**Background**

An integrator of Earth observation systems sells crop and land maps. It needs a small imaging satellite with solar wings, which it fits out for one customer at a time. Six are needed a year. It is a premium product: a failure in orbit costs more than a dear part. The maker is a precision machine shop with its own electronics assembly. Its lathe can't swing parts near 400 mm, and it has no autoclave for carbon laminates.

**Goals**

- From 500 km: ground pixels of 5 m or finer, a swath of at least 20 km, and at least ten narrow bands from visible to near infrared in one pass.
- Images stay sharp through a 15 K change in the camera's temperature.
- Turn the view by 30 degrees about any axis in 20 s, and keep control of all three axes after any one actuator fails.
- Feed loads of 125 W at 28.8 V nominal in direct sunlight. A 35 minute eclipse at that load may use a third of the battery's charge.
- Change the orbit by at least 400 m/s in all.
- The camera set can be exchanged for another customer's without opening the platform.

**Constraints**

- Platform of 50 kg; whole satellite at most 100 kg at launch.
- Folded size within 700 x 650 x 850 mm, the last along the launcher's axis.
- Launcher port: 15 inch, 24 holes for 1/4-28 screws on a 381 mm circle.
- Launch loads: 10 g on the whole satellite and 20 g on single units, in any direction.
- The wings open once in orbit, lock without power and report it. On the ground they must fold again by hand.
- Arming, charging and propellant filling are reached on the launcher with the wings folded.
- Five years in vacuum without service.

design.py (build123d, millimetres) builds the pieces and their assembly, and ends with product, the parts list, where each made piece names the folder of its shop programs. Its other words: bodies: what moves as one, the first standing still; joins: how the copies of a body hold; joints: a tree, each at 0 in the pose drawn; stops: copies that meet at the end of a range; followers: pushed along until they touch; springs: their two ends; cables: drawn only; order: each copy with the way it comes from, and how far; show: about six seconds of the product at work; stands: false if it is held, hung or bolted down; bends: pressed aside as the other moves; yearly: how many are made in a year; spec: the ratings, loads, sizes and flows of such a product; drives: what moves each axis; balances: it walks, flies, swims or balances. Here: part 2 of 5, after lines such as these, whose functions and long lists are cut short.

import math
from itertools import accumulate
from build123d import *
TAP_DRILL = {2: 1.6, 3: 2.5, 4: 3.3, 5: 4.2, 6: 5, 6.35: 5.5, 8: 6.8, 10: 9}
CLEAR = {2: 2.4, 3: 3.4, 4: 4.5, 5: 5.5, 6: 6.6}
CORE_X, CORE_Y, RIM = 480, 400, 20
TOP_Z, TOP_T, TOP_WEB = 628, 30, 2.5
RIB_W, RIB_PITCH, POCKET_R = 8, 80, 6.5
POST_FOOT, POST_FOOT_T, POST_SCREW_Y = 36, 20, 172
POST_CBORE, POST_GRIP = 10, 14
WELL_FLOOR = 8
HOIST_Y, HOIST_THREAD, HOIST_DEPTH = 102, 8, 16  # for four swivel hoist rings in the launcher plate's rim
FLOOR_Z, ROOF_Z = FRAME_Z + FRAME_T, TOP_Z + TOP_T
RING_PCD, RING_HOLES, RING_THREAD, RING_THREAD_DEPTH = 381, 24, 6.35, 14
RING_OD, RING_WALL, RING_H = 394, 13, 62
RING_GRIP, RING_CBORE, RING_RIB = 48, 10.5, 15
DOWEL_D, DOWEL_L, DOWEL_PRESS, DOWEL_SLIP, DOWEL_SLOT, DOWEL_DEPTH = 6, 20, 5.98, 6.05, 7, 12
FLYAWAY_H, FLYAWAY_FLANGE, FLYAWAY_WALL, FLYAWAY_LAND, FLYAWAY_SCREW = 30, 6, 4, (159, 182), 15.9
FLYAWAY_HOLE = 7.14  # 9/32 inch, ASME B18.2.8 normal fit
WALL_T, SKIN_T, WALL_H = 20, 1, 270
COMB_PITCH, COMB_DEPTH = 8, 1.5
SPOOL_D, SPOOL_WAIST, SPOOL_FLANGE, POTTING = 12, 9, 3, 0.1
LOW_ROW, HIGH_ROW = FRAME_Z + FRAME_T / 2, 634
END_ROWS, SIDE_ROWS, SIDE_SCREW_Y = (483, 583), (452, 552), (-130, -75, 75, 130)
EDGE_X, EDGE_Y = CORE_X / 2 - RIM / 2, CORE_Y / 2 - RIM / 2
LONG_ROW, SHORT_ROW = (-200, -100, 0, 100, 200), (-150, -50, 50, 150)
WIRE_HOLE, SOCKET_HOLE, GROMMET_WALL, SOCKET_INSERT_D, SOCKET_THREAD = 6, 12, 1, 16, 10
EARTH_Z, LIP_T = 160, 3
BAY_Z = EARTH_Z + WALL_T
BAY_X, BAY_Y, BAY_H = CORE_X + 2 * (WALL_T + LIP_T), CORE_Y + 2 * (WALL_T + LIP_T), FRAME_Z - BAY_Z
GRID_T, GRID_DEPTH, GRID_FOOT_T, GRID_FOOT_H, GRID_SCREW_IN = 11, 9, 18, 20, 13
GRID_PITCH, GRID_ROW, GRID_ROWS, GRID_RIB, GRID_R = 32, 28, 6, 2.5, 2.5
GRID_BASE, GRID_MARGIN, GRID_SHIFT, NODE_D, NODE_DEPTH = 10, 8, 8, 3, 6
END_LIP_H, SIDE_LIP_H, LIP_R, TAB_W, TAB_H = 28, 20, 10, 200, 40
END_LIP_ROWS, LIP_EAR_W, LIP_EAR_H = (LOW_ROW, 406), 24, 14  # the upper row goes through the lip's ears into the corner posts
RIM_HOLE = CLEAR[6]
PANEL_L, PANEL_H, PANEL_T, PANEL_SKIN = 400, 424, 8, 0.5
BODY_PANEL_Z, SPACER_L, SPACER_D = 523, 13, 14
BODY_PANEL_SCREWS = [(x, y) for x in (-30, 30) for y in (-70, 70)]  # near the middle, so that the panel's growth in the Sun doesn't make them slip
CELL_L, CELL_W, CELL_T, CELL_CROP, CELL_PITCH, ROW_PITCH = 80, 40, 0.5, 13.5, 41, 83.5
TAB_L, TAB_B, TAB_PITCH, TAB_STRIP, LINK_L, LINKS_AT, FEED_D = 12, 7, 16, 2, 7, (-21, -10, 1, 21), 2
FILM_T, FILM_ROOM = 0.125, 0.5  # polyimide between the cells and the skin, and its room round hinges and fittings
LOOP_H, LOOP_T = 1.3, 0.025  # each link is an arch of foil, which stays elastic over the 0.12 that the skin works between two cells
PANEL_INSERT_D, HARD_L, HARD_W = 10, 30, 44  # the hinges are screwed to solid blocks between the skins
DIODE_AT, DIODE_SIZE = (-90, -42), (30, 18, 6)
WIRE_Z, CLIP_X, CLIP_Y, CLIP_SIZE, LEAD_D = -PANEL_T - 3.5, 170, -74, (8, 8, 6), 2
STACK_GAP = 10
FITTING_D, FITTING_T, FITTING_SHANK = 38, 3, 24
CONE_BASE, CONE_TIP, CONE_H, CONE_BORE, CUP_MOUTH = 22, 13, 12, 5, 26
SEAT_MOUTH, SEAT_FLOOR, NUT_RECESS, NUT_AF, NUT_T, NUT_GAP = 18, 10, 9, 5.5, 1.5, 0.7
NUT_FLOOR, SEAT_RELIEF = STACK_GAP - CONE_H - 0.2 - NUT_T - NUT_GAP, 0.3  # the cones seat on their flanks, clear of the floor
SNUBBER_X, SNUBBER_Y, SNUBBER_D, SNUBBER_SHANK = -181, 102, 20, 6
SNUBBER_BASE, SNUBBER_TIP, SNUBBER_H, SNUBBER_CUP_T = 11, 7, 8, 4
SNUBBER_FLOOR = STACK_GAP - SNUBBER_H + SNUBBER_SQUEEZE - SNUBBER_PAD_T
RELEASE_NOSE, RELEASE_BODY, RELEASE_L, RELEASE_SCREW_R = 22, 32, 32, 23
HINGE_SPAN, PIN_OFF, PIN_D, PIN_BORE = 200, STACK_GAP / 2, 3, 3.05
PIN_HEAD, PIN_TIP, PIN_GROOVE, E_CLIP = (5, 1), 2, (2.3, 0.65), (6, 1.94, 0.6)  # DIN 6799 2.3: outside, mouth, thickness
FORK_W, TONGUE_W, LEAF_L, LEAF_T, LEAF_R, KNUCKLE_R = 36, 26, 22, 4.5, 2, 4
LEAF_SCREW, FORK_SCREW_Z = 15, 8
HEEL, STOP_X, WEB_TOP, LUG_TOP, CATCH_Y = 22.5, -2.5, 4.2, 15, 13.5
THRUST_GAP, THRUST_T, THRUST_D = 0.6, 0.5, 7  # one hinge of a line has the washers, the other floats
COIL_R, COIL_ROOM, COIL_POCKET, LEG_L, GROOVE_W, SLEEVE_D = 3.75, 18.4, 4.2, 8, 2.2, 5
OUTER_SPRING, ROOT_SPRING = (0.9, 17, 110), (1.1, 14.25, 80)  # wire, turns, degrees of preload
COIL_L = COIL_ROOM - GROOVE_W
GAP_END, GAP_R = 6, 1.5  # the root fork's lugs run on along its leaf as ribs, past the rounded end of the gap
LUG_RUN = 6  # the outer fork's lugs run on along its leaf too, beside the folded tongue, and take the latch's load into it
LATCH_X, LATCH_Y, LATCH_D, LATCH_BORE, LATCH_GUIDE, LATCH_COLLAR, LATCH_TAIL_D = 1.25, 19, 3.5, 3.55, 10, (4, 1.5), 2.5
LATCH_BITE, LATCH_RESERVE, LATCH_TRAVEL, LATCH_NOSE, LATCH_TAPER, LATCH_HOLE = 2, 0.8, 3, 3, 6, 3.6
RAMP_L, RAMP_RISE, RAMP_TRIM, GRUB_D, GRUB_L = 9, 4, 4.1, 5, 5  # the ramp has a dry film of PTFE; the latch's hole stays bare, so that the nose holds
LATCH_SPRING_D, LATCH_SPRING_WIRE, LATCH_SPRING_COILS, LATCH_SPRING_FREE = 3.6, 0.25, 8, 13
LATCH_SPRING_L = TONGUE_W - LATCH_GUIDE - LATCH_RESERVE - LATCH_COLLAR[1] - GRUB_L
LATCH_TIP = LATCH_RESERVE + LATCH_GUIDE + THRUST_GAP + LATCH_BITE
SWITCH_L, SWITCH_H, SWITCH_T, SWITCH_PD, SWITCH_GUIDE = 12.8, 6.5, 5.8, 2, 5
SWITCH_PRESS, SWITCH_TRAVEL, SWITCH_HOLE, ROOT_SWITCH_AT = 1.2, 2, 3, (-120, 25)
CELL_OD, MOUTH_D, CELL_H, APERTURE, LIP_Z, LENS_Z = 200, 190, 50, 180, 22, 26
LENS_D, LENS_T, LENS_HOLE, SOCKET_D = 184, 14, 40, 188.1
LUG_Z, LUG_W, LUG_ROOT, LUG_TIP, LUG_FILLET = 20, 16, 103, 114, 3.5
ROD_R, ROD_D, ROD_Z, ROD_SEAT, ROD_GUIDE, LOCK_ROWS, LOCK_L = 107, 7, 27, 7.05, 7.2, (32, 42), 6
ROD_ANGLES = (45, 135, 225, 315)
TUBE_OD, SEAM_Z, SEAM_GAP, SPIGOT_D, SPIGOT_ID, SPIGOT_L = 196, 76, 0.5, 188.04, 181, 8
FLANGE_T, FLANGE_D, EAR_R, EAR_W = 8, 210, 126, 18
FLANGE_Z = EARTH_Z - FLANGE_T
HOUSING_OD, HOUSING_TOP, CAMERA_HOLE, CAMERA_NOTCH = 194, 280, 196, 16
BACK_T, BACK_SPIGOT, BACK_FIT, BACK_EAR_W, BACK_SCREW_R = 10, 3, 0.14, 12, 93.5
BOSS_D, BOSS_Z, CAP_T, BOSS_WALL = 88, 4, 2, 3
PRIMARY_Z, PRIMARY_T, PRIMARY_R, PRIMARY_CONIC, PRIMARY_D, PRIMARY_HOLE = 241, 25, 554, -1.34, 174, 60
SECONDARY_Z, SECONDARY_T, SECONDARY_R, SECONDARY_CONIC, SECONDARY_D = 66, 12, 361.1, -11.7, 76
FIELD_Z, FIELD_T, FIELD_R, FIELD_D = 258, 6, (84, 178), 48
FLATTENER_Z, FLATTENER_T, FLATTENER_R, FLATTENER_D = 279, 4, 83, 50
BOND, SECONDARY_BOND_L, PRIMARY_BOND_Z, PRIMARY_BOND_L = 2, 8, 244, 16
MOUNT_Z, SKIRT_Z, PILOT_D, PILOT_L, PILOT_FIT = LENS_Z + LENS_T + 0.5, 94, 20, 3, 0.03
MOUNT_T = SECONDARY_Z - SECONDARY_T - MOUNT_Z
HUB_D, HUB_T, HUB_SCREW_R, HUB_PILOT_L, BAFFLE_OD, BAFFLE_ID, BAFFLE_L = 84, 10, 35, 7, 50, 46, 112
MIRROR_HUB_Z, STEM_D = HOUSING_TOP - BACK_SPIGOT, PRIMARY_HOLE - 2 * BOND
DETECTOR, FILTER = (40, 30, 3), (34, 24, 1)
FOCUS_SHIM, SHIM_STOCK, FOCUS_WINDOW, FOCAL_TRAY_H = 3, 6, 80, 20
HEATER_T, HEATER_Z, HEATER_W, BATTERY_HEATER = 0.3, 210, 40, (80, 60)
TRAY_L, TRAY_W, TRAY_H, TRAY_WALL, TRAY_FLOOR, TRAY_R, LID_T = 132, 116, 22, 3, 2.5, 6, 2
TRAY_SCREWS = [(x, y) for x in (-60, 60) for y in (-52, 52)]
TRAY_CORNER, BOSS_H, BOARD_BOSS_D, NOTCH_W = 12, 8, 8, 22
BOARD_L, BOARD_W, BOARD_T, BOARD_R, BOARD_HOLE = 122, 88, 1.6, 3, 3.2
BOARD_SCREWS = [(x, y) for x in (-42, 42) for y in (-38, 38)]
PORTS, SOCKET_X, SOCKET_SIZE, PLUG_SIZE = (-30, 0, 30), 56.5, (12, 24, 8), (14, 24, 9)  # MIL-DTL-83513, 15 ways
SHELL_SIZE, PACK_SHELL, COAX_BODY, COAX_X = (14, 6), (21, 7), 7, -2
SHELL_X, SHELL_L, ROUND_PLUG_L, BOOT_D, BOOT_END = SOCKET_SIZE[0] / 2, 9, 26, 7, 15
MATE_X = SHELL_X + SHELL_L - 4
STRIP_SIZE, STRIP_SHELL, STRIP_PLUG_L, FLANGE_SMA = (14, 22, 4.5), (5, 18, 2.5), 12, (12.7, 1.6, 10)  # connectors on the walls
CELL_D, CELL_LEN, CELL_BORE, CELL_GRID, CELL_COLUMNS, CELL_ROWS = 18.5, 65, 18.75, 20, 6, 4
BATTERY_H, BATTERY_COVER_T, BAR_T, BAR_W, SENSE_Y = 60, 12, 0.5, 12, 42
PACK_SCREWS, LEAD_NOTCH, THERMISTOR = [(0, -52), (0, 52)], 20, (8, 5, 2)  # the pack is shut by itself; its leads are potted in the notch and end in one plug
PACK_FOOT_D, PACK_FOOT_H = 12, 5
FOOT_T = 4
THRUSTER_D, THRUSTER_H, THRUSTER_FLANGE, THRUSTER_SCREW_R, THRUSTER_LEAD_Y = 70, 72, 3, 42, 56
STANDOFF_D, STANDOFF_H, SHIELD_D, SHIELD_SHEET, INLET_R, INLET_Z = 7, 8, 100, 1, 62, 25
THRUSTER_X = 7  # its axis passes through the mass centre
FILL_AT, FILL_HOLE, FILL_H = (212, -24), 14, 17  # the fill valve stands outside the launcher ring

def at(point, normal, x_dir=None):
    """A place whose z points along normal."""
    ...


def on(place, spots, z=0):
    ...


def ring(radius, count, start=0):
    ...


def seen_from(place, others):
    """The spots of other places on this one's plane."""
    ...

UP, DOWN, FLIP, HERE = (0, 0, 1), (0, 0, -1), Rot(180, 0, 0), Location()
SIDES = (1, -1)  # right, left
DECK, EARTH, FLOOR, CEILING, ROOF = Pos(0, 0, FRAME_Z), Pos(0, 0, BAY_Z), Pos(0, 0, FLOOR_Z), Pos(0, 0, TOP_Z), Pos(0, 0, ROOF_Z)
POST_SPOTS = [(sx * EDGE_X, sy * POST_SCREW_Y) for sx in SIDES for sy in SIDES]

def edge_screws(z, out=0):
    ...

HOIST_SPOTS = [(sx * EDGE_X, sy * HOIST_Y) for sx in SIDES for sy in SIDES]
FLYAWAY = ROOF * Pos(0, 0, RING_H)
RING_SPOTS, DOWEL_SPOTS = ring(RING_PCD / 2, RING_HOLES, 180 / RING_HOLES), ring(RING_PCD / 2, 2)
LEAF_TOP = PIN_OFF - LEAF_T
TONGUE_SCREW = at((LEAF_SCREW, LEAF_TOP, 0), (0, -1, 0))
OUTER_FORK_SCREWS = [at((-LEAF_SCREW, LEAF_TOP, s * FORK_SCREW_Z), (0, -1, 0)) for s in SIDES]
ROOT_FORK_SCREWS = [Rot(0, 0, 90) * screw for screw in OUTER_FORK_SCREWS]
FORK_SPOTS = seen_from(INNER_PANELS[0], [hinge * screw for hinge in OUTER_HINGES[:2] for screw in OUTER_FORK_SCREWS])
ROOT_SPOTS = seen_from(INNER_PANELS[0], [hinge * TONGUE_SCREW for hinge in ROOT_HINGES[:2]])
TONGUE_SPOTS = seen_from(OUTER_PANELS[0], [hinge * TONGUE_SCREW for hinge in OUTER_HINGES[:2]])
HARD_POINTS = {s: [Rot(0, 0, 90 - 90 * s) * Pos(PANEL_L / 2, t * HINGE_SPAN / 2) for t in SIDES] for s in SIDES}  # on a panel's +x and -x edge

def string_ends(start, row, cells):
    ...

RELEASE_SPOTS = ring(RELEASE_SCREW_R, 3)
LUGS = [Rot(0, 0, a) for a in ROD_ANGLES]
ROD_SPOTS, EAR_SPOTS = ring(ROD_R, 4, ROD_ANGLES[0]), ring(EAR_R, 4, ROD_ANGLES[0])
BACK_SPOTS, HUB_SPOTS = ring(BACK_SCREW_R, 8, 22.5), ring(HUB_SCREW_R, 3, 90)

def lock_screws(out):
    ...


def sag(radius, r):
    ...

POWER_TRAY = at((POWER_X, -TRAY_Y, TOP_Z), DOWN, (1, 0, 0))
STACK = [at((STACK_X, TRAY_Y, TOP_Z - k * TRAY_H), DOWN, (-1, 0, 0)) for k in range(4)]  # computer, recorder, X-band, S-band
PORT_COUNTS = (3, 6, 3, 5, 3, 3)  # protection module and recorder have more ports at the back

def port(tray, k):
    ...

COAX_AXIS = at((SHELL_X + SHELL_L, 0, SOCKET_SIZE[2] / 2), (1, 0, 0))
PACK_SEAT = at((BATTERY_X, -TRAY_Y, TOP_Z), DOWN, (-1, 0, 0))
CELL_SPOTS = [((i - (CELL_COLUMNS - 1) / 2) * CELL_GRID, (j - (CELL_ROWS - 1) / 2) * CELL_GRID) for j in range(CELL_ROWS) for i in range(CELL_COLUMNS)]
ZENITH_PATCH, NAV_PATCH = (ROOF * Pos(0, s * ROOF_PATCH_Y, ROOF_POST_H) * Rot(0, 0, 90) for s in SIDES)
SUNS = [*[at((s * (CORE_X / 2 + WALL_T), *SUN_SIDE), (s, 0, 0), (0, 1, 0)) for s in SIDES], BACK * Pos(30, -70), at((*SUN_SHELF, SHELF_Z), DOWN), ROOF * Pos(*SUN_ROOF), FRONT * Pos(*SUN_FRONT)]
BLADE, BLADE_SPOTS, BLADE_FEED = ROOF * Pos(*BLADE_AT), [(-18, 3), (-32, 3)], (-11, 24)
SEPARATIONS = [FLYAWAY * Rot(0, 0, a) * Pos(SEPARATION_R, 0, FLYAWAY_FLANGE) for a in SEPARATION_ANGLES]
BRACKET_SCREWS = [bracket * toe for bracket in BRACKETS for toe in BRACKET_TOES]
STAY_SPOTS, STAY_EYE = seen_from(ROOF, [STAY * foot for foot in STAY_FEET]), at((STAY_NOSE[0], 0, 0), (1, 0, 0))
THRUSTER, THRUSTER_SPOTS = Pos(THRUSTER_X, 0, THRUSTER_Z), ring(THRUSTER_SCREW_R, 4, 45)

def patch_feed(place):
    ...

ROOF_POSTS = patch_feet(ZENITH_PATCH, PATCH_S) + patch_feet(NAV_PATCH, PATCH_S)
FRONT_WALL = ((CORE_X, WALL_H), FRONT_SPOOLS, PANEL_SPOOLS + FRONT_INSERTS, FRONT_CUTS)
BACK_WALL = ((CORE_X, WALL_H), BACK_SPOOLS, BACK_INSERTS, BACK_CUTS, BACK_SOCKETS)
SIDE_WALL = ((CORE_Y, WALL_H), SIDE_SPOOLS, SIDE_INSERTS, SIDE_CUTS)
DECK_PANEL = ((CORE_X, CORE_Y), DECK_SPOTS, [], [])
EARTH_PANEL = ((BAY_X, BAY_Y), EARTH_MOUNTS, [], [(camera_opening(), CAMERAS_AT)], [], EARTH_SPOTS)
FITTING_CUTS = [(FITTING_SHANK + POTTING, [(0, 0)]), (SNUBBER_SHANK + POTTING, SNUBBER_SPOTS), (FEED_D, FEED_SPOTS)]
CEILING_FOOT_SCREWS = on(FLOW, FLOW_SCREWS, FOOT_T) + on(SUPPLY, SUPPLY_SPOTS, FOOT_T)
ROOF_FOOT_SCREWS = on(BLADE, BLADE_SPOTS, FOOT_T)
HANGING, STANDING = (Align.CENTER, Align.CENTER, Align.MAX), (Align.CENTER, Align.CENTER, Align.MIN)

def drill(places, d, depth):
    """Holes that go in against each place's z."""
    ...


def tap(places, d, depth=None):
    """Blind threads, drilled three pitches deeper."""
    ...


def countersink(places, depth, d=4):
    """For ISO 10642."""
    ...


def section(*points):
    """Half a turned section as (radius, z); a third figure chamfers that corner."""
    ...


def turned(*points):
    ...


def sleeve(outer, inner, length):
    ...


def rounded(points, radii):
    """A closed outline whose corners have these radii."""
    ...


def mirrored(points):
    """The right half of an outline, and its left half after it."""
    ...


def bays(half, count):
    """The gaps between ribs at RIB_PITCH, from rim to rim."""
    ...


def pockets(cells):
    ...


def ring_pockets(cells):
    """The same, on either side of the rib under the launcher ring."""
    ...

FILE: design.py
def make_launcher_plate():
    origin, top = CEILING.inverse(), Pos(0, 0, TOP_T)
    well = (RIB_W / 2 - RIB_PITCH, RIB_PITCH - RIB_W / 2)
    cells = [(x, y) for x in bays(CORE_X / 2, 2) for y in bays(CORE_Y / 2, 1) if max(map(abs, x + y)) > RIB_PITCH]
    hung = CEILING_FOOT_SCREWS + BRACKET_SCREWS + [place for tray in (POWER_TRAY, PACK_SEAT, STACK[0]) for place in on(tray, TRAY_SCREWS)]
    feeds = [patch_feed(ZENITH_PATCH), patch_feed(NAV_PATCH), SUNS[4], BLADE * Pos(*BLADE_FEED), *SEPARATIONS, *on(THRUSTER, [(INLET_R, 0), (0, THRUSTER_LEAD_Y)])]
    with BuildPart() as plate:
        Box(CORE_X, CORE_Y, TOP_T, align=STANDING)
        extrude(ring_pockets(cells), amount=TOP_T - TOP_WEB, dir=UP, mode=Mode.SUBTRACT)
        extrude(pockets([(well, well)]), amount=TOP_T - WELL_FLOOR, mode=Mode.SUBTRACT)
        drill(on(top * Pos(THRUSTER_X, 0), THRUSTER_SPOTS), 4, TOP_T)
        drill(on(top, [FILL_AT]), FILL_HOLE, TOP_T)
        tap(on(top, HOIST_SPOTS), HOIST_THREAD, HOIST_DEPTH)
        drill(on(top, STAY_SPOTS), CLEAR[4], TOP_T)
        drill(on(top, seen_from(ROOF, feeds)), WIRE_HOLE, TOP_T)
        tap(on(top, RING_SPOTS), 6)
        drill(on(top, DOWEL_SPOTS), DOWEL_PRESS, DOWEL_L / 2)
        tap(on(top, seen_from(ROOF, ROOF_POSTS + ROOF_FOOT_SCREWS)), 4)
        tap([Pos(x, y) * FLIP for x, y in seen_from(CEILING, hung)], 4)
        tap([origin * place for place in edge_screws(HIGH_ROW)], 5)
        drill(on(top, POST_SPOTS), CLEAR[5], TOP_T)
        drill(on(top, POST_SPOTS), POST_CBORE, TOP_T - POST_GRIP)
    return plate.part


def make_corner_post():
    """Tapped right through across x, so that one post fits all four corners."""
    half, foot = (TOP_Z - FLOOR_Z) / 2, RIM / 2 - POST_FOOT
    middle = FLOOR_Z + half
    side = [(RIM / 2, half), (foot, half), (foot, half - POST_FOOT_T), (-RIM / 2, half - POST_FOOT_T)]
    outline = rounded(side + [(y, -z) for y, z in reversed(side)], [0, 0, 0, POCKET_R, POCKET_R, 0, 0, 0])
    with BuildPart() as post:
        extrude(Plane.YZ * outline, amount=RIM / 2, both=True)
        tap([at((0, POST_SCREW_Y - EDGE_Y, s * half), (0, 0, s)) for s in SIDES], 5)
        tap([at((0, RIM / 2, z - middle), (0, 1, 0)) for z in (END_LIP_ROWS[1], *END_ROWS)], 5)
        drill([at((RIM / 2, 0, z - middle), (1, 0, 0)) for z in SIDE_ROWS], 5, RIM)
    return post.part


def make_launcher_ring():
    top = Pos(0, 0, RING_H)
    with BuildPart() as adapter:
        add(sleeve(RING_OD, RING_OD - 2 * RING_WALL, RING_H))
        tap(on(top, ring(RING_PCD / 2, RING_HOLES)), RING_THREAD, RING_THREAD_DEPTH)
        drill(on(top, RING_SPOTS), CLEAR[6], RING_H)
        drill(on(top, RING_SPOTS), RING_CBORE, RING_H - RING_GRIP)
        drill(on(FLIP, DOWEL_SPOTS[:1]), DOWEL_SLIP, DOWEL_DEPTH)
        with BuildSketch(), Locations(DOWEL_SPOTS[1]):
            SlotOverall(DOWEL_SLOT, DOWEL_SLIP)
        extrude(amount=DOWEL_DEPTH, mode=Mode.SUBTRACT)
    return adapter.part


def make_separation_ring():
    """Its land bears on the half that stays behind; the switches stand in holes of that land."""
    (inner, outer), spots = FLYAWAY_LAND, seen_from(FLYAWAY, SEPARATIONS)
    wall, land = outer - FLYAWAY_WALL, FLYAWAY_H - FLYAWAY_WALL
    with BuildPart() as half:
        revolve(section((inner, 0), (RING_OD / 2, 0), (RING_OD / 2, FLYAWAY_FLANGE), (outer, FLYAWAY_FLANGE), (outer, FLYAWAY_H), (inner, FLYAWAY_H),
                        (inner, land), (wall, land), (wall, FLYAWAY_FLANGE), (inner, FLYAWAY_FLANGE)), Axis.Z)
        drill(on(HERE, ring(RING_PCD / 2, RING_HOLES), FLYAWAY_FLANGE), FLYAWAY_HOLE, FLYAWAY_FLANGE)
        drill(on(HERE, spots, FLYAWAY_H), 15, FLYAWAY_WALL)
        drill(on(HERE, spots, FLYAWAY_FLANGE), 8, FLYAWAY_FLANGE)
    return half.part


# ---------------------------------------------------------------- sandwich panels
def perforated(outline, thickness, cuts):
    """A sheet that hangs below z = 0, with holes given as (diameter or outline, spots)."""
    with BuildPart() as sheet:
        with BuildSketch():
            add(outline)
            for d, spots in cuts:
                if spots:
                    with Locations(*spots):
                        add(d if isinstance(d, Sketch) else Face(Wire.make_circle(d / 2)), mode=Mode.SUBTRACT)
        extrude(amount=-thickness)
    return sheet.part


def comb_edge(length, width):
    """The outline of a honeycomb core, whose cut cells show as flutes."""
    points = []
    for turn, (run, out) in enumerate([(length, width), (width, length)] * 2):
        count, side = int(run / COMB_PITCH) - 1, [(-run / 2, -out / 2)]
        for k in range(count):
            x = (k - (count - 1) / 2) * COMB_PITCH
            side += [(x - COMB_PITCH / 3, -out / 2), (x, COMB_DEPTH - out / 2), (x + COMB_PITCH / 3, -out / 2)]
        points += [Vector(p).rotate(Axis.Z, 90 * turn) for p in side]
    return Face(Wire.make_polygon(points))


def wall_skin(size, spools, inserts, cuts, sockets=(), rim=()):
    return perforated(Face.make_rect(*size), SKIN_T, [(CLEAR[5], spools), (CLEAR[4], inserts), (SOCKET_THREAD + 0.5, sockets), (RIM_HOLE, rim), *cuts])


def wall_core(size, spools, inserts, cuts, sockets=(), rim=()):
    return perforated(comb_edge(*size), WALL_T - 2 * SKIN_T, [(SPOOL_D + POTTING, [*spools, *inserts, *rim]), (SOCKET_INSERT_D + POTTING, sockets), *cuts])


def make_front_wall_skin():
    return wall_skin(*FRONT_WALL)


def make_back_wall_skin():
    return wall_skin(*BACK_WALL)


def make_side_wall_skin():
    return wall_skin(*SIDE_WALL)


def make_deck_skin():
    return wall_skin(*DECK_PANEL)


def make_earth_plate_skin():
    return wall_skin(*EARTH_PANEL)


def bobbin(bore, d=SPOOL_D):
    """Potted between the skins; the waist keys it into the potting."""
    length, r, waist = WALL_T - 2 * SKIN_T, d / 2, (d - SPOOL_D + SPOOL_WAIST) / 2
    return turned((bore / 2, 0), (r, 0, 0.3), (r, -SPOOL_FLANGE), (waist, -SPOOL_FLANGE), (waist, SPOOL_FLANGE - length),
                  (r, SPOOL_FLANGE - length), (r, -length, 0.3), (bore / 2, -length))


def make_wall_spool():
    return bobbin(CLEAR[5])


def make_rim_spool():
    return bobbin(RIM_HOLE)


def make_wall_insert():
    return bobbin(4)


def make_camera_insert():
    return bobbin(5)


def make_socket_insert():
    return bobbin(SOCKET_THREAD, SOCKET_INSERT_D)


def make_grommet(hole):
    return turned((hole / 2 - GROMMET_WALL, 0, 0.3), (hole / 2 - 0.02, 0), (hole / 2 - 0.02, -WALL_T), (hole / 2 - GROMMET_WALL, -WALL_T, 0.3))


# ---------------------------------------------------------------- isogrid walls of the payload bay
def grid_nodes(row, half):
    first = GRID_SHIFT * (1 if row % 2 else -1) + GRID_PITCH / 2
    return [x for k in range(-9, 9) if abs(x := first + k * GRID_PITCH) < half + GRID_PITCH / 2]


def grid_cells(half):
    """The path of the corner radius round each triangular pocket; those at the ends are cut off square."""
    inset, limit, cells = GRID_RIB / 2 + GRID_R, half - GRID_MARGIN - GRID_R, []
    height = GRID_ROW - 3 * inset
    spread = height * GRID_PITCH / GRID_ROW / 2
    for row in range(GRID_ROWS):
        low = GRID_BASE + row * GRID_ROW
        for line, base, way in ((row + 1, low + inset, 1), (row, low + GRID_ROW - inset, -1)):
            for x in grid_nodes(line, half):
                corners, cell = [(x - way * spread, base), (x + way * spread, base), (x, base + way * height)], []
                for (x0, y0), (x1, y1) in zip(corners, corners[1:] + corners[:1]):
                    if abs(x0) <= limit:
                        cell.append((x0, y0))
                    if (abs(x0) <= limit) != (abs(x1) <= limit):
                        edge = math.copysign(limit, x)
                        cell.append((edge, y0 + (y1 - y0) * (edge - x0) / (x1 - x0)))
                if cell and max(p[0] for p in cell) - min(p[0] for p in cell) > 2:
                    cells.append(cell)
    return cells


def isogrid(length, lip, foot_screws, lip_screws, lip_rows=(LOW_ROW,)):
    """The outer face is z = 0 and the foot y = 0; the lip lies over the platform's wall."""
    nodes = [(x, GRID_BASE + row * GRID_ROW) for row in range(1, GRID_ROWS) for x in grid_nodes(row, length / 2) if abs(x) < length / 2 - 2 * GRID_MARGIN]
    with BuildPart() as wall:
        extrude(lip, amount=LIP_T, dir=DOWN)
        for height, thickness in ((BAY_H, GRID_T), (GRID_FOOT_H, GRID_FOOT_T)):
            Box(length, height, thickness, align=(Align.CENTER, Align.MIN, Align.MAX))
        extrude([Face(Wire.make_polygon(cell).offset_2d(GRID_R)) for cell in grid_cells(length / 2)], amount=GRID_DEPTH, dir=DOWN, mode=Mode.SUBTRACT)
        drill(on(HERE, nodes), NODE_D, NODE_DEPTH)
        drill(on(HERE, [(x, z - BAY_Z) for x in lip_screws for z in lip_rows]), CLEAR[5], LIP_T)
        tap([at((x, 0, -GRID_SCREW_IN), (0, -1, 0)) for x in foot_screws], 5)
    return wall.part


def make_end_isogrid():
    low, ear = BAY_H + END_LIP_H, CORE_X / 2 - LIP_EAR_W
    half = [(CORE_X / 2, 0), (CORE_X / 2, low + LIP_EAR_H), (ear, low + LIP_EAR_H), (ear, low)]
    radii = [0, LIP_R, POCKET_R, POCKET_R]
    return isogrid(CORE_X, rounded(mirrored(half), radii + radii[::-1]), LONG_ROW, (-EDGE_X, EDGE_X), END_LIP_ROWS)


def make_side_isogrid():
    half = [(CORE_Y / 2, 0), (CORE_Y / 2, BAY_H + SIDE_LIP_H), (TAB_W / 2, BAY_H + SIDE_LIP_H), (TAB_W / 2, BAY_H + TAB_H)]
    radii = [0, LIP_R, POCKET_R, LIP_R]
    return isogrid(CORE_Y, rounded(mirrored(half), radii + radii[::-1]), SHORT_ROW, SIDE_SCREW_Y)


# ---------------------------------------------------------------- solar panels
def panel_skin(screws, cuts):
    return perforated(Face.make_rect(PANEL_L, PANEL_H), PANEL_SKIN, [(CLEAR[4], screws), *cuts])


def panel_core(blocks, cuts):
    with BuildSketch() as outline:
        add(comb_edge(PANEL_L, PANEL_H))
        for block in blocks:
            with Locations(block):
                Rectangle(2 * HARD_L + POTTING, HARD_W + POTTING, mode=Mode.SUBTRACT)
    return perforated(outline.sketch, PANEL_T - 2 * PANEL_SKIN, cuts)


def panel_film(leaf_width, cuts):
    """Covers the cell side, but for the leaves of the outer hinges and the fittings."""
    with BuildSketch() as outline:
        Rectangle(PANEL_L, PANEL_H)
        if leaf_width:
            with Locations(*HARD_POINTS[1]):
                Rectangle(2 * (LEAF_L - PIN_OFF + FILM_ROOM), leaf_width + 2 * FILM_ROOM, mode=Mode.SUBTRACT)
    return perforated(outline.sketch, FILM_T, cuts)


def make_inner_panel_face():
    return panel_skin(FORK_SPOTS, FITTING_CUTS)


def make_inner_panel_back():
    return panel_skin(ROOT_SPOTS, FITTING_CUTS)


def make_outer_panel_face():
    return panel_skin(TONGUE_SPOTS, FITTING_CUTS)


def make_outer_panel_back():
    return panel_skin([], FITTING_CUTS)


def make_body_panel_face():
    return panel_skin([], FITTING_CUTS[2:])


def make_body_panel_back():
    return panel_skin(BODY_PANEL_SCREWS, FITTING_CUTS[2:])


def make_panel_insert():
    length = PANEL_T - 2 * PANEL_SKIN
    return turned((2, 0), (PANEL_INSERT_D / 2, 0, 0.3), (PANEL_INSERT_D / 2, -length, 0.3), (2, -length))


def make_hinge_block():
    """Flush with the panel's edge at x = 0. The middle thread takes a tongue, the outer two a fork; the slot takes a snubber's shank."""
    height = PANEL_T - 2 * PANEL_SKIN
    with BuildPart() as block:
        Box(HARD_L, HARD_W, height, align=(Align.MAX, Align.CENTER, Align.MAX))
        drill(on(HERE, [(PIN_OFF - LEAF_SCREW, k * FORK_SCREW_Z) for k in (-1, 0, 1)]), 4, height)
        with BuildSketch(), Locations((-SNUBBER_X - PANEL_L / 2, 0)):
            SlotCenterToCenter(2 * SNUBBER_Y - HINGE_SPAN, SNUBBER_SHANK + 0.5, rotation=90)
        extrude(amount=height, dir=DOWN, mode=Mode.SUBTRACT)
    return block.part


def make_lead_clip():
    with BuildPart() as clip:
        Box(*CLIP_SIZE, align=HANGING)
        fillet(clip.edges().filter_by(Axis.X).group_by(Axis.Z)[0], LEAF_R)
        drill([at((CLIP_SIZE[0] / 2, 0, WIRE_Z + PANEL_T), (1, 0, 0))], LEAD_D, CLIP_SIZE[0])
    return clip.part


def make_panel_spacer():
    return sleeve(SPACER_D, CLEAR[4], SPACER_L)


def make_cells(count):
    half = [(0, CELL_L / 2), (CELL_W - CELL_CROP, CELL_L / 2), (CELL_W, CELL_L / 2 - CELL_CROP)]
    with BuildPart() as cells:
        with BuildSketch():
            with Locations(*[(k * CELL_PITCH, 0) for k in range(count)]):
                Polygon(*[(x, -y) for x, y in half], *reversed(half), align=None)
        extrude(amount=CELL_T)
    return cells.part


def make_tabs(count):
    """The end bars of a string, each with four tabs, and the looped links between its cells."""
    gap = CELL_PITCH - CELL_W
    with BuildPart() as tabs:
        with BuildSketch(), Locations(*string_ends(0, 0, count)):
            Rectangle(TAB_STRIP, 3 * TAB_PITCH)
            with GridLocations(0, TAB_PITCH, 1, 4):
                Rectangle(TAB_B, TAB_L)
        extrude(amount=CELL_T)
        for y in LINKS_AT * (count > 1):
            with BuildSketch(Plane.XZ.offset(-y)), Locations(*[(k * CELL_PITCH - gap / 2, 0) for k in range(1, count)]):
                SlotOverall(2 * LOOP_H, gap, rotation=90)
                SlotOverall(2 * (LOOP_H - LOOP_T), gap - 2 * LOOP_T, rotation=90, mode=Mode.SUBTRACT)
                Rectangle(2 * gap, 2 * LOOP_H, align=(Align.CENTER, Align.MAX), mode=Mode.SUBTRACT)
            extrude(amount=LINK_L / 2, both=True)
    return tabs.part


def make_diode_block():
    with BuildPart() as block:
        Box(*DIODE_SIZE, align=HANGING)
        fillet(block.edges().filter_by(Axis.Z), 2)
    return block.part


def make_hold_down_cone():
    return turned((SEAT_MOUTH / 2, -PANEL_T), (FITTING_SHANK / 2, -PANEL_T, 0.5), (FITTING_SHANK / 2, 0), (FITTING_D / 2, 0), (FITTING_D / 2, FITTING_T, 0.5),
                  (CONE_BASE / 2, FITTING_T), (CONE_TIP / 2, CONE_H), (CONE_BORE / 2, CONE_H), (CONE_BORE / 2, 0), (SEAT_FLOOR / 2, 0))


def make_hold_down_cup():
    floor, slope = STACK_GAP - CONE_H - SEAT_RELIEF, (CONE_BASE - CONE_TIP) / 2 / (CONE_H - FITTING_T)
    r = CONE_TIP / 2 - slope * SEAT_RELIEF
    return turned((CLEAR[3] / 2, -PANEL_T), (FITTING_SHANK / 2, -PANEL_T, 0.5), (FITTING_SHANK / 2, 0), (FITTING_D / 2, 0), (FITTING_D / 2, FITTING_T, 0.5),
                  (CUP_MOUTH / 2, FITTING_T), (r + slope * (1 - floor), 1), (r, floor), (NUT_RECESS / 2, floor), (NUT_RECESS / 2, NUT_FLOOR), (CLEAR[3] / 2, NUT_FLOOR))


def make_snubber_cone():
    return turned((0, -PANEL_T), (SNUBBER_SHANK / 2, -PANEL_T, 0.5), (SNUBBER_SHANK / 2, 0), (SNUBBER_D / 2, 0), (SNUBBER_D / 2, FITTING_T, 0.5),
                  (SNUBBER_BASE / 2, FITTING_T), (SNUBBER_TIP / 2, SNUBBER_H), (0, SNUBBER_H))


def make_snubber_cup():
    return turned((0, -PANEL_T), (SNUBBER_SHANK / 2, -PANEL_T, 0.5), (SNUBBER_SHANK / 2, 0), (SNUBBER_D / 2, 0), (SNUBBER_D / 2, SNUBBER_CUP_T, 0.5),
                  (SNUBBER_BASE / 2 + 1, SNUBBER_CUP_T), (SNUBBER_TIP / 2 + 1, SNUBBER_FLOOR), (0, SNUBBER_FLOOR))


def make_pad(d, height):
    return turned((0, 0), (d / 2, 0), (d / 2, height, 0.4), (0, height))


def make_release_unit():
    neck, tip = WALL_T + STACK_GAP - SEAT_RELIEF, WALL_T + STACK_GAP + PANEL_T - SEAT_RELIEF
    wider = SEAT_RELIEF * (SEAT_MOUTH - SEAT_FLOOR) / 2 / PANEL_T
    with BuildPart() as unit:
        revolve(section((0, -RELEASE_L), (RELEASE_BODY / 2, -RELEASE_L, 1.5), (RELEASE_BODY / 2, -FOOT_T), (RELEASE_SCREW_R + 5, -FOOT_T), (RELEASE_SCREW_R + 5, 0),
                        (RELEASE_NOSE / 2, 0), (RELEASE_NOSE / 2, neck), (SEAT_MOUTH / 2 + wider, neck), (SEAT_FLOOR / 2 + wider, tip), (0, tip)), Axis.Z)
        drill([Pos(0, 0, tip)], CONE_BORE, STACK_GAP)
        drill(on(HERE, RELEASE_SPOTS), CLEAR[4], FOOT_T)
    return unit.part


# ---------------------------------------------------------------- hinges
def leaf(width):
    """The plate of a leaf, from the pin outward along +x, lying on y = PIN_OFF."""
    with BuildSketch(Plane.XZ.offset(-PIN_OFF)) as plate:
        Rectangle(LEAF_L, width, align=(Align.MIN, Align.CENTER))
        fillet(plate.vertices().group_by(Axis.X)[-1], LEAF_R)
    return plate.sketch


def leg_groove(turn, z):
    """Takes a spring leg that points along +x (turn 0), -x (180) or -y (270)."""
    floor = Plane(origin=(0, COIL_R * (-1 if turn else 1), z), x_dir=(1, 0, 0), z_dir=(0, 1 if turn else -1, 0))
    with BuildSketch(floor) as groove:
        with Locations((LEG_L / 2, 0)):
            SlotCenterToCenter(LEG_L, GROOVE_W)
    extrude(Rot(0, 0, turn) * groove.sketch, amount=PIN_OFF + KNUCKLE_R, mode=Mode.SUBTRACT)

def make_hinge_tongue():
    end, latch = TONGUE_W / 2, Pos(LATCH_X, LATCH_Y)
    with BuildPart() as tongue:
        extrude(leaf(TONGUE_W), amount=LEAF_T)
        with BuildSketch():
            Circle(KNUCKLE_R)
            split(bisect_by=Plane.XZ)
            Polygon((-KNUCKLE_R, 0), (KNUCKLE_R, 0), (KNUCKLE_R, LEAF_TOP), (PIN_OFF, LEAF_TOP), (PIN_OFF, HEEL), (STOP_X, HEEL), (STOP_X, KNUCKLE_R / 2), (-KNUCKLE_R, KNUCKLE_R / 2), align=None)
        extrude(amount=end, both=True)
        with BuildSketch(Plane.XZ.offset(-COIL_POCKET)):
            with Locations((COIL_POCKET - PIN_OFF - 1, 0)):
                RectangleRounded(2 * PIN_OFF + 2, COIL_ROOM, 1.5)
        extrude(amount=HEEL, mode=Mode.SUBTRACT)
        leg_groove(0, COIL_L / 2)
        countersink([TONGUE_SCREW], LEAF_T)
        drill([Pos(0, 0, end)], PIN_BORE, TONGUE_W)
        drill([latch * Pos(0, 0, end)], LATCH_BORE, TONGUE_W)
        drill([latch * Pos(0, 0, -end) * FLIP], TAP_DRILL[GRUB_D], TONGUE_W - LATCH_GUIDE)
        drill([latch * Pos(0, 0, -end) * FLIP], GRUB_D, GRUB_L + 1.5)
    return tongue.part


def latch_nose(back):
    """The radius of the latch's taper, so far from its tip."""
    return LATCH_D / 2 - (LATCH_NOSE - back) * math.tan(math.radians(LATCH_TAPER))


def fork(turn, screws):
    """The fixed leaf, its plate along -x (turn 180) or -y (270). The web between its lugs stops the tongue's heel; the upper lug takes the latch."""
    end, inside = FORK_W / 2, TONGUE_W / 2 + THRUST_GAP
    with BuildPart() as leaves:
        extrude(Rot(0, 0, turn) * Rot(180, 0, 0) * leaf(FORK_W), amount=LEAF_T if turn == 180 else PIN_OFF + KNUCKLE_R)
        with BuildSketch():
            Circle(KNUCKLE_R)
            Polygon((-KNUCKLE_R, 0), (KNUCKLE_R, 0), (KNUCKLE_R, HEEL), (-PIN_OFF, HEEL), (-PIN_OFF, LEAF_TOP if turn == 180 else 0), (-KNUCKLE_R, LEAF_TOP), align=None)
            if turn == 270:
                Rectangle(PIN_OFF, HEEL, align=(Align.MAX, Align.MIN))
                with Locations((STOP_X, HEEL)):
                    Rectangle(STACK_GAP - SWITCH_H, HEEL / 2, align=(Align.MAX, Align.MAX))  # the lock switch is glued behind this
            else:
                SlotCenterPoint((-LUG_RUN / 2, 0), (0, 0), 2 * KNUCKLE_R)
                Rectangle(LUG_RUN + KNUCKLE_R, LEAF_TOP, align=(Align.MAX, Align.MIN))
        extrude(amount=end, both=True)
        with BuildSketch():
            Polygon((-PIN_OFF, -KNUCKLE_R), (PIN_OFF, -KNUCKLE_R), (PIN_OFF, HEEL), (STOP_X, HEEL), (STOP_X, WEB_TOP), (-PIN_OFF, WEB_TOP), align=None)
            with Locations((-LEAF_TOP, 0)):
                Rectangle(PIN_OFF, LEAF_L, align=(Align.MIN, Align.MAX))
            if turn == 180:
                with Locations((0, LEAF_TOP)):
                    Rectangle(LEAF_L, LEAF_L, align=(Align.MAX, Align.MAX))
        extrude(amount=inside, both=True, mode=Mode.SUBTRACT)
        with Locations((STOP_X, LUG_TOP, 0)):
            Box(FORK_W, HEEL, end, align=(Align.MIN, Align.MIN, Align.MAX), mode=Mode.SUBTRACT)  # the latch goes in past the lower lug
        with BuildSketch(Plane.XZ.offset(-HEEL)):
            Polygon((KNUCKLE_R, inside), (KNUCKLE_R + RAMP_L, inside + RAMP_RISE), (KNUCKLE_R + RAMP_L, end), (KNUCKLE_R, end), align=None)
        extrude(amount=HEEL - CATCH_Y)
        if turn == 270:
            with BuildSketch():
                Polygon((KNUCKLE_R, HEEL), (KNUCKLE_R + RAMP_L, HEEL - RAMP_TRIM), (KNUCKLE_R + RAMP_L, HEEL), align=None)  # the folded outer panel swings past here
            extrude(amount=end, mode=Mode.SUBTRACT)
            with BuildSketch(Plane.YZ), Locations((-GAP_END / 2, 0)):
                RectangleRounded(GAP_END, 2 * inside, GAP_R)
            extrude(amount=-PIN_OFF, mode=Mode.SUBTRACT)
        leg_groove(turn, -COIL_L / 2)
        countersink(screws, LEAF_T)
        drill([Pos(0, 0, end)], PIN_BORE, FORK_W)
        drill([Pos(LATCH_X + latch_nose(LATCH_BITE) - LATCH_HOLE / 2, LATCH_Y, end)], LATCH_HOLE, end - inside)  # a drift through here pushes the latch down for stowing
        drill([at((STOP_X, PIN_OFF + PANEL_T + SWITCH_T / 2, 0), (1, 0, 0))], SWITCH_HOLE, PIN_OFF)  # for the switch's plunger
    return leaves.part


def make_outer_fork():
    return fork(180, OUTER_FORK_SCREWS)


def make_root_fork():
    return fork(270, ROOT_FORK_SCREWS)


def spring_legs(wire, turns):
    """Root and tip of the fixed leg and of the moving leg."""
    r, turn = COIL_R - wire / 2, 360 * (turns % 1)
    fixed = [Vector(x, r, -COIL_L / 2).rotate(Axis.Z, turn) for x in (0, -LEG_L)]
    return fixed, [Vector(x, r, COIL_L / 2) for x in (0, LEG_L)]


def torsion_spring(wire, turns, preload):
    with BuildPart() as spring:
        Cylinder(COIL_R, COIL_L + wire)
        for root, tip in spring_legs(wire, turns):
            with Locations(at(root, tip - root)):
                Cylinder(wire / 2 - 0.005, LEG_L, align=STANDING)
        Cylinder(COIL_R - wire, COIL_L + wire, mode=Mode.SUBTRACT)
    return spring.part


def make_outer_spring():
    return torsion_spring(*OUTER_SPRING)


def make_root_spring():
    return torsion_spring(*ROOT_SPRING)


def make_spring_sleeve():
    return sleeve(SLEEVE_D, PIN_D + 0.1, COIL_ROOM - 0.4)


def make_hinge_pin():
    end, r, neck, (head, height) = FORK_W / 2, PIN_D / 2, PIN_GROOVE[0] / 2, PIN_HEAD
    groove = -end - PIN_GROOVE[1]
    return turned((0, groove - PIN_TIP), (r, groove - PIN_TIP, 0.8), (r, groove), (neck, groove), (neck, -end), (r, -end), (r, end + 0.1), (head / 2, end + 0.1),
                  (head / 2, end + height, 0.2), (0, end + height))


def make_pin_clip():
    outside, mouth, thickness = E_CLIP
    with BuildPart() as clip:
        with BuildSketch():
            Circle(outside / 2)
            Circle(PIN_GROOVE[0] / 2, mode=Mode.SUBTRACT)
            Rectangle(outside, mouth, align=(Align.MIN, Align.CENTER), mode=Mode.SUBTRACT)
        extrude(amount=thickness)
    return clip.part


def make_latch_pin():
    """The origin is the shoulder, which stands LATCH_RESERVE short of its seat while the nose is wedged."""
    r, (collar, height) = LATCH_D / 2, LATCH_COLLAR
    tail = LATCH_TRAVEL - height - LATCH_SPRING_L
    return turned((0, tail), (LATCH_TAIL_D / 2, tail, 0.2), (LATCH_TAIL_D / 2, -height), (collar / 2, -height), (collar / 2, 0), (r, 0), (r, LATCH_TIP - LATCH_NOSE),
                  (latch_nose(0), LATCH_TIP, 0.3), (0, LATCH_TIP))


def make_latch_spring():
    return sleeve(LATCH_SPRING_D, LATCH_SPRING_D - 2 * LATCH_SPRING_WIRE, LATCH_SPRING_L)


def make_switch_case():
    """Its base is y = 0."""
    with BuildPart() as case:
        Box(SWITCH_L, SWITCH_H, SWITCH_T, align=(Align.CENTER, Align.MIN, Align.CENTER))
        chamfer(case.edges().filter_by(Axis.Z), 0.4)
        drill([at((0, SWITCH_H, 0), (0, 1, 0))], SWITCH_PD + 0.1, SWITCH_GUIDE)
    return case.part


def make_switch_plunger():
    tip = STACK_GAP + SWITCH_PRESS
    with BuildPart() as plunger:
        with Locations(at((0, tip, 0), (0, 1, 0))):
            Cylinder(SWITCH_PD / 2, tip - (SWITCH_H - SWITCH_GUIDE) - SWITCH_TRAVEL, align=HANGING)
        fillet(plunger.edges().group_by(Axis.Y)[-1], 0.3)
    return plunger.part


# ---------------------------------------------------------------- cameras
def make_front_cell():
    r = CELL_OD / 2
    blend = math.atan2(LUG_W / 2, LUG_ROOT) + math.acos(r / math.hypot(LUG_ROOT, LUG_W / 2))
    half = [(0, 0), (r * math.cos(blend), r * math.sin(blend)), (LUG_ROOT, LUG_W / 2), (LUG_TIP, LUG_W / 2)]
    lug = rounded([(x, -y) for x, y in half] + half[:0:-1], [0, 0, LUG_FILLET, LEAF_R, LEAF_R, LUG_FILLET, 0])
    with BuildPart() as cell:
        with BuildSketch(Plane.XY.offset(LUG_Z)):
            Circle(r)
            with Locations(*LUGS):
                add(lug)
        extrude(amount=CELL_H - LUG_Z)
        Cylinder(r, LUG_Z, align=STANDING)
        revolve(section((0, 0), (MOUTH_D / 2, 0), (MOUTH_D / 2, LIP_Z), (APERTURE / 2, LIP_Z), (APERTURE / 2, LENS_Z), (SOCKET_D / 2, LENS_Z),
                        (SOCKET_D / 2, CELL_H - 0.5), (SOCKET_D / 2 + 0.5, CELL_H), (0, CELL_H)), Axis.Z, mode=Mode.SUBTRACT)
        drill(on(HERE, ROD_SPOTS, CELL_H), ROD_SEAT, CELL_H - ROD_Z)
        drill(on(HERE, ROD_SPOTS, CELL_H), CLEAR[4], CELL_H - LUG_Z)
        drill(lock_screws(LUG_W / 2), 3, LUG_W / 2)
    return cell.part


def barrel_tube(length):
    """Its spigot enters the piece below; the origin is the shoulder."""
    return turned((SPIGOT_ID / 2, -SPIGOT_L), (SPIGOT_D / 2, -SPIGOT_L, 0.5), (SPIGOT_D / 2, 0), (TUBE_OD / 2, 0, 0.5), (TUBE_OD / 2, length, 0.5),
                  (SOCKET_D / 2, length, 0.5), (SOCKET_D / 2, BOSS_WALL), (SPIGOT_ID / 2, BOSS_WALL))


def make_front_tube():
    return barrel_tube(SEAM_Z - SEAM_GAP - CELL_H)


def make_rear_tube():
    return barrel_tube(FLANGE_Z - SEAM_Z)


def make_camera_housing():
    """The origin is the face that bears on the Earth plate."""
    top = HOUSING_TOP - EARTH_Z
    with BuildPart() as housing:
        with BuildSketch() as flange:
            Circle(FLANGE_D / 2)
            for angle in ROD_ANGLES[:2]:
                SlotCenterToCenter(2 * EAR_R, EAR_W, rotation=angle)
            fillet([v for v in flange.vertices() if abs(math.hypot(v.X, v.Y) - FLANGE_D / 2) < 0.01 and min(abs(v.X), abs(v.Y)) > 1], POCKET_R)
        extrude(amount=-FLANGE_T)
        revolve(section((0, -FLANGE_T - SPIGOT_L), (SPIGOT_D / 2, -FLANGE_T - SPIGOT_L, 0.5), (SPIGOT_D / 2, 0), (HOUSING_OD / 2, 0), (HOUSING_OD / 2, top), (0, top)), Axis.Z)
        drill([Pos(0, 0, top)], APERTURE, top + FLANGE_T + SPIGOT_L)
        drill(on(HERE, ROD_SPOTS), ROD_GUIDE, FLANGE_T)
        drill(on(HERE, EAR_SPOTS), CLEAR[5], FLANGE_T)
        tap(on(HERE, BACK_SPOTS, top), 4, 8)
    return housing.part


def make_metering_rod():
    length, r = HOUSING_TOP - ROD_Z, ROD_D / 2
    with BuildPart() as rod:
        revolve(section((0, 0), (r, 0, 0.6), (r, length, 0.6), (0, length)), Axis.Z)
        tap([FLIP, Pos(0, 0, length)], 4)
    return rod.part


def glass(d, thickness, front=None, back=None, hole=0, clear=None):
    """A lens or mirror whose front vertex is the origin. A radius is positive if its centre lies toward +z; beyond clear the front is flat."""
    inner, outer = hole / 2, d / 2
    with BuildPart() as element:
        with BuildSketch(Plane.XZ):
            with BuildLine():
                corners = []
                for z, radius, end in ((0, front, (clear or d) / 2), (thickness, back, outer)):
                    start, middle, rim = [(r, z + (sag(radius, r) if radius else 0)) for r in (inner, (inner + end) / 2, end)]
                    ThreePointArc(start, middle, rim) if radius else Line(start, rim)
                    corners.append((start, rim))
                (low, low_rim), (high, high_rim) = corners
                Line(low, high)
                Polyline(*dict.fromkeys([low_rim, (outer, low_rim[1]), high_rim]))
            make_face()
        revolve(axis=Axis.Z)
    return element.part


def make_corrector_lens():
    return glass(LENS_D, LENS_T, hole=LENS_HOLE)


def make_secondary_mirror():
    return glass(SECONDARY_D, SECONDARY_T, back=-SECONDARY_R)


def make_primary_mirror():
    return glass(PRIMARY_D, PRIMARY_T, front=-PRIMARY_R, hole=PRIMARY_HOLE)


def make_field_lens():
    return glass(FIELD_D, FIELD_T, *FIELD_R)


def make_field_flattener():
    return glass(FLATTENER_D, FLATTENER_T, front=-FLATTENER_R, clear=BAFFLE_ID)


def make_secondary_boss():
    """The origin is the front face of the corrector; the pilot centres the mount."""
    front, r, stem, top, pilot = BOSS_Z - LENS_Z, BOSS_D / 2, LENS_HOLE / 2 - BOND, MOUNT_Z - LENS_Z, (PILOT_D - PILOT_FIT) / 2
    return turned((r - BOSS_WALL, front), (r, front), (r, 0), (stem, 0), (stem, top, 0.3), (pilot, top), (pilot, top + PILOT_L - 0.5, 0.5),
                  (CLEAR[5] / 2, top + PILOT_L - 0.5), (CLEAR[5] / 2, -BOSS_WALL), (r - BOSS_WALL, -BOSS_WALL))


def make_secondary_cap():
    r, inner = BOSS_D / 2, BOSS_D / 2 - BOSS_WALL - 0.05
    return turned((0, -CAP_T), (r, -CAP_T, 0.5), (r, 0), (inner, 0), (inner, BOSS_WALL, 0.5), (0, BOSS_WALL))


def make_secondary_mount():
    r, seat, skirt = BOSS_D / 2, SECONDARY_D / 2 + BOND, SKIRT_Z - MOUNT_Z
    return turned((PILOT_D / 2, 0), (r, 0, 0.5), (r, skirt), (r - 1.5, skirt), (seat, MOUNT_T + SECONDARY_BOND_L), (seat, MOUNT_T), (2.5, MOUNT_T), (2.5, PILOT_L), (PILOT_D / 2, PILOT_L))


def make_mirror_hub():
    """Carries the primary mirror and both field lenses, and runs on as the central baffle; its pilot centres it in the back plate."""
    stem, neck, pilot, bore = STEM_D / 2, PRIMARY_Z - MIRROR_HUB_Z, (STEM_D - PILOT_FIT) / 2, BAFFLE_ID / 2
    first, second = FIELD_Z - MIRROR_HUB_Z + sag(FIELD_R[0], bore), FLATTENER_Z - MIRROR_HUB_Z - sag(FLATTENER_R, bore)
    with BuildPart() as hub:
        revolve(section((FLATTENER_D / 2 + 0.05, HUB_PILOT_L), (pilot, HUB_PILOT_L, 0.5), (pilot, 0), (HUB_D / 2, 0), (HUB_D / 2, -HUB_T), (stem, -HUB_T), (stem, neck, 0.5),
                        (BAFFLE_OD / 2, neck), (BAFFLE_OD / 2, -BAFFLE_L), (bore, -BAFFLE_L), (bore, first), (FIELD_D / 2 + 0.05, first), (FIELD_D / 2 + 0.05, second),
                        (FLATTENER_D / 2 + 0.05, second)), Axis.Z)
        drill(on(HERE, HUB_SPOTS), 4, HUB_T)
    return hub.part


def make_back_plate():
    """Its ears take the metering rods."""
    with BuildPart() as plate:
        with BuildSketch() as outline:
            Circle(HOUSING_OD / 2)
            for angle in ROD_ANGLES[:2]:
                SlotCenterToCenter(2 * ROD_R, BACK_EAR_W, rotation=angle)
            fillet([v for v in outline.vertices() if abs(math.hypot(v.X, v.Y) - HOUSING_OD / 2) < 0.01 and min(abs(v.X), abs(v.Y)) > 1], LUG_FILLET)
        extrude(amount=BACK_T)
        revolve(section((0, -BACK_SPIGOT), ((APERTURE - BACK_FIT) / 2, -BACK_SPIGOT, 0.5), ((APERTURE - BACK_FIT) / 2, 0), (0, 0)), Axis.Z)
        drill([Pos(0, 0, BACK_T)], STEM_D, BACK_T + BACK_SPIGOT)
        drill(on(HERE, BACK_SPOTS + HUB_SPOTS + ROD_SPOTS, BACK_T), CLEAR[4], BACK_T + BACK_SPIGOT)
        drill(on(HERE, TRAY_SCREWS, BACK_T), 4, BACK_T + BACK_SPIGOT)
    return plate.part


def make_focus_shim():
    with BuildPart() as shim:
        tray_block(FOCUS_SHIM)
        drill([Pos(0, 0, FOCUS_SHIM)], FOCUS_WINDOW, FOCUS_SHIM)
    return shim.part


def make_camera_heater():
    """Keeps the bonds and the detector above their cold limit."""
    return sleeve(HOUSING_OD + 2 * HEATER_T, HOUSING_OD + POTTING, HEATER_W)


def make_detector():
    with BuildPart() as detector:
        Box(*DETECTOR, align=STANDING)
    return detector.part


def make_filter():
    with BuildPart() as window:
        Box(*FILTER, align=STANDING)
    return window.part


# ---------------------------------------------------------------- trays, boards and connectors
def tray_box(ports, height=TRAY_H):
    x, y = TRAY_L / 2 - TRAY_WALL, TRAY_W / 2 - TRAY_WALL
    u, v = TRAY_L / 2 - TRAY_CORNER, TRAY_W / 2 - TRAY_CORNER
    room = rounded(mirrored([(u, -y), (u, -v), (x, -v), (x, v), (u, v), (u, y)]), [4.2] * 12)
    with BuildPart() as box:
        with BuildSketch():
            RectangleRounded(TRAY_L, TRAY_W, TRAY_R)
        extrude(amount=height)
        extrude(Pos(0, 0, TRAY_FLOOR) * room, amount=height, dir=UP, mode=Mode.SUBTRACT)
        with Locations(*BOARD_SCREWS):
            Cylinder(BOARD_BOSS_D / 2, BOSS_H, align=STANDING)
        with Locations(*[port(HERE, k) * Pos(TRAY_L / 2 - SOCKET_X, 0) for k in ports]):
            Box(4 * TRAY_WALL, NOTCH_W, height, align=STANDING, mode=Mode.SUBTRACT)
        drill(on(HERE, BOARD_SCREWS, BOSS_H), 3, BOSS_H)
        drill(on(HERE, TRAY_SCREWS, height), CLEAR[4], height)
    return box.part


def make_electronics_tray():
    return tray_box(range(len(PORTS)))


def make_double_ended_tray():
    return tray_box(range(PORT_COUNTS[3]))


def make_protection_tray():
    return tray_box(range(PORT_COUNTS[1]))


def make_focal_plane_tray():
    return tray_box([1], FOCAL_TRAY_H)


def tray_block(height):
    with BuildSketch() as outline:
        RectangleRounded(TRAY_L, TRAY_W, TRAY_R)
    extrude(outline.sketch, amount=height)
    drill(on(HERE, TRAY_SCREWS, height), CLEAR[4], height)


def make_tray_lid():
    with BuildPart() as lid:
        tray_block(LID_T)
    return lid.part


def tray_board():
    with BuildPart() as board:
        with BuildSketch():
            RectangleRounded(BOARD_L, BOARD_W, BOARD_R)
        extrude(amount=BOARD_T)
        drill(on(HERE, BOARD_SCREWS, BOARD_T), BOARD_HOLE, BOARD_T)
    return board.part


def make_power_board():
    return tray_board()


def make_computer_board():
    return tray_board()


def make_readout_board():
    return tray_board()


def make_module(*cans):
    """A bought board of the trays' size, with its shielding cans and chips as (x, y, length, width, height)."""
    with BuildPart() as module:
        add(tray_board())
        for x, y, *size in cans:
            with Locations((x, y, BOARD_T)):
                Box(*size, align=STANDING)
    return module.part


def d_shell(size, grip=0):
    with BuildSketch(Plane.YZ.offset(SHELL_X)) as shell:
        with Locations((0, SOCKET_SIZE[2] / 2)):
            Trapezoid(size[0] - grip, size[1] - grip, 80)
        fillet(shell.vertices(), 1.5)
    return shell.sketch


def make_micro_d_socket(shell=SHELL_SIZE):
    with BuildPart() as socket:
        Box(*SOCKET_SIZE, align=STANDING)
        extrude(d_shell(shell), amount=SHELL_L)
    return socket.part


def make_micro_d_plug(shell=SHELL_SIZE):
    with BuildPart() as plug:
        with Locations((MATE_X, 0, SOCKET_SIZE[2] / 2)):
            Box(*PLUG_SIZE, align=(Align.MIN, Align.CENTER, Align.CENTER))
        chamfer(plug.edges().filter_by(Axis.Z).group_by(Axis.X)[-1], 3)
        extrude(d_shell(shell, 0.04), amount=SHELL_L, mode=Mode.SUBTRACT)
    return plug.part


def make_coax_socket():
    with BuildPart() as socket:
        with Locations((COAX_X, 0, 0)):
            Box(COAX_BODY, COAX_BODY, SOCKET_SIZE[2], align=STANDING)
        with Locations(COAX_AXIS):
            Cylinder(6.35 / 2, SHELL_X + SHELL_L - COAX_X, align=HANGING)  # SMA, 1/4-36
    return socket.part


def make_coax_plug():
    with BuildPart() as plug:
        with BuildSketch(Plane.XY.offset(-4)):
            RegularPolygon(4, 6, major_radius=False)
        extrude(amount=7)
        Cylinder(2.5, PLUG_SIZE[0] - 4, align=STANDING)
        drill([HERE], 6.35, 4)
    return plug.part


def make_wall_coax_socket():
    side, flange, length = FLANGE_SMA
    with BuildPart() as socket:
        Box(side, side, flange, align=STANDING)
        Cylinder(6.35 / 2, length, align=STANDING)  # SMA, 1/4-36
    return socket.part


def strip_shell(mode, grip=0):
    length, width, height = STRIP_SHELL
    with Locations((STRIP_SIZE[0] / 2, 0, STRIP_SIZE[2] / 2)):
        Box(length, width - grip, height - grip, align=(Align.MIN, Align.CENTER, Align.CENTER), mode=mode)


def make_wall_socket():
    """Lies flat over the hole that its leads go through."""
    with BuildPart() as socket:
        Box(*STRIP_SIZE, align=STANDING)
        strip_shell(Mode.ADD)
    return socket.part


def make_wall_plug():
    with BuildPart() as plug:
        with Locations((STRIP_SIZE[0] / 2, 0, STRIP_SIZE[2] / 2)):
            Box(STRIP_PLUG_L, STRIP_SIZE[1], STRIP_SIZE[2] - 0.3, align=(Align.MIN, Align.CENTER, Align.CENTER))
        chamfer(plug.edges().filter_by(Axis.Z).group_by(Axis.X)[-1], 3)
        strip_shell(Mode.SUBTRACT, 0.04)
    return plug.part


def make_round_socket():
    """Hermetic, M10 x 1 on both sides of its hexagon. Its potted boot leads the wires clear of the tapped hole."""
    with BuildPart() as socket:
        with BuildSketch():
            RegularPolygon(7, 6, major_radius=False)
        extrude(amount=3)
        revolve(section((0, -BOOT_END), (BOOT_D / 2, -BOOT_END, 1), (BOOT_D / 2, -8), (5, -8, 0.5), (5, 10, 0.5), (0, 10)), Axis.Z)
    return socket.part


def make_round_plug():
    return turned((5, 4), (7, 4, 0.5), (7, 14, 0.5), (5.5, 14), (4, ROUND_PLUG_L), (0, ROUND_PLUG_L), (0, 10), (5, 10))


def make_socket_cap():
    return turned((5, 4), (7, 4, 0.5), (7, 12, 0.5), (0, 12), (0, 10), (5, 10))


# ---------------------------------------------------------------- battery
def make_battery_block():
    with BuildPart() as block:
        tray_block(BATTERY_H)
        drill(on(HERE, CELL_SPOTS, BATTERY_H), CELL_BORE, BATTERY_H)
        drill(on(HERE, [(0, s * SENSE_Y) for s in SIDES], BATTERY_H), WIRE_HOLE, BATTERY_H)  # for the balancing leads
        tap(on(HERE, PACK_SCREWS, BATTERY_H) + on(FLIP, PACK_SCREWS), 3, 9)
    return block.part


def make_battery_heater():
    with BuildPart() as film:
        Box(*BATTERY_HEATER, HEATER_T, align=STANDING)
    return film.part


def make_battery_foot():
    return sleeve(PACK_FOOT_D, CLEAR[4], PACK_FOOT_H)


def make_thermistor():
    with BuildPart() as sensor:
        Box(*THERMISTOR, align=STANDING)
    return sensor.part
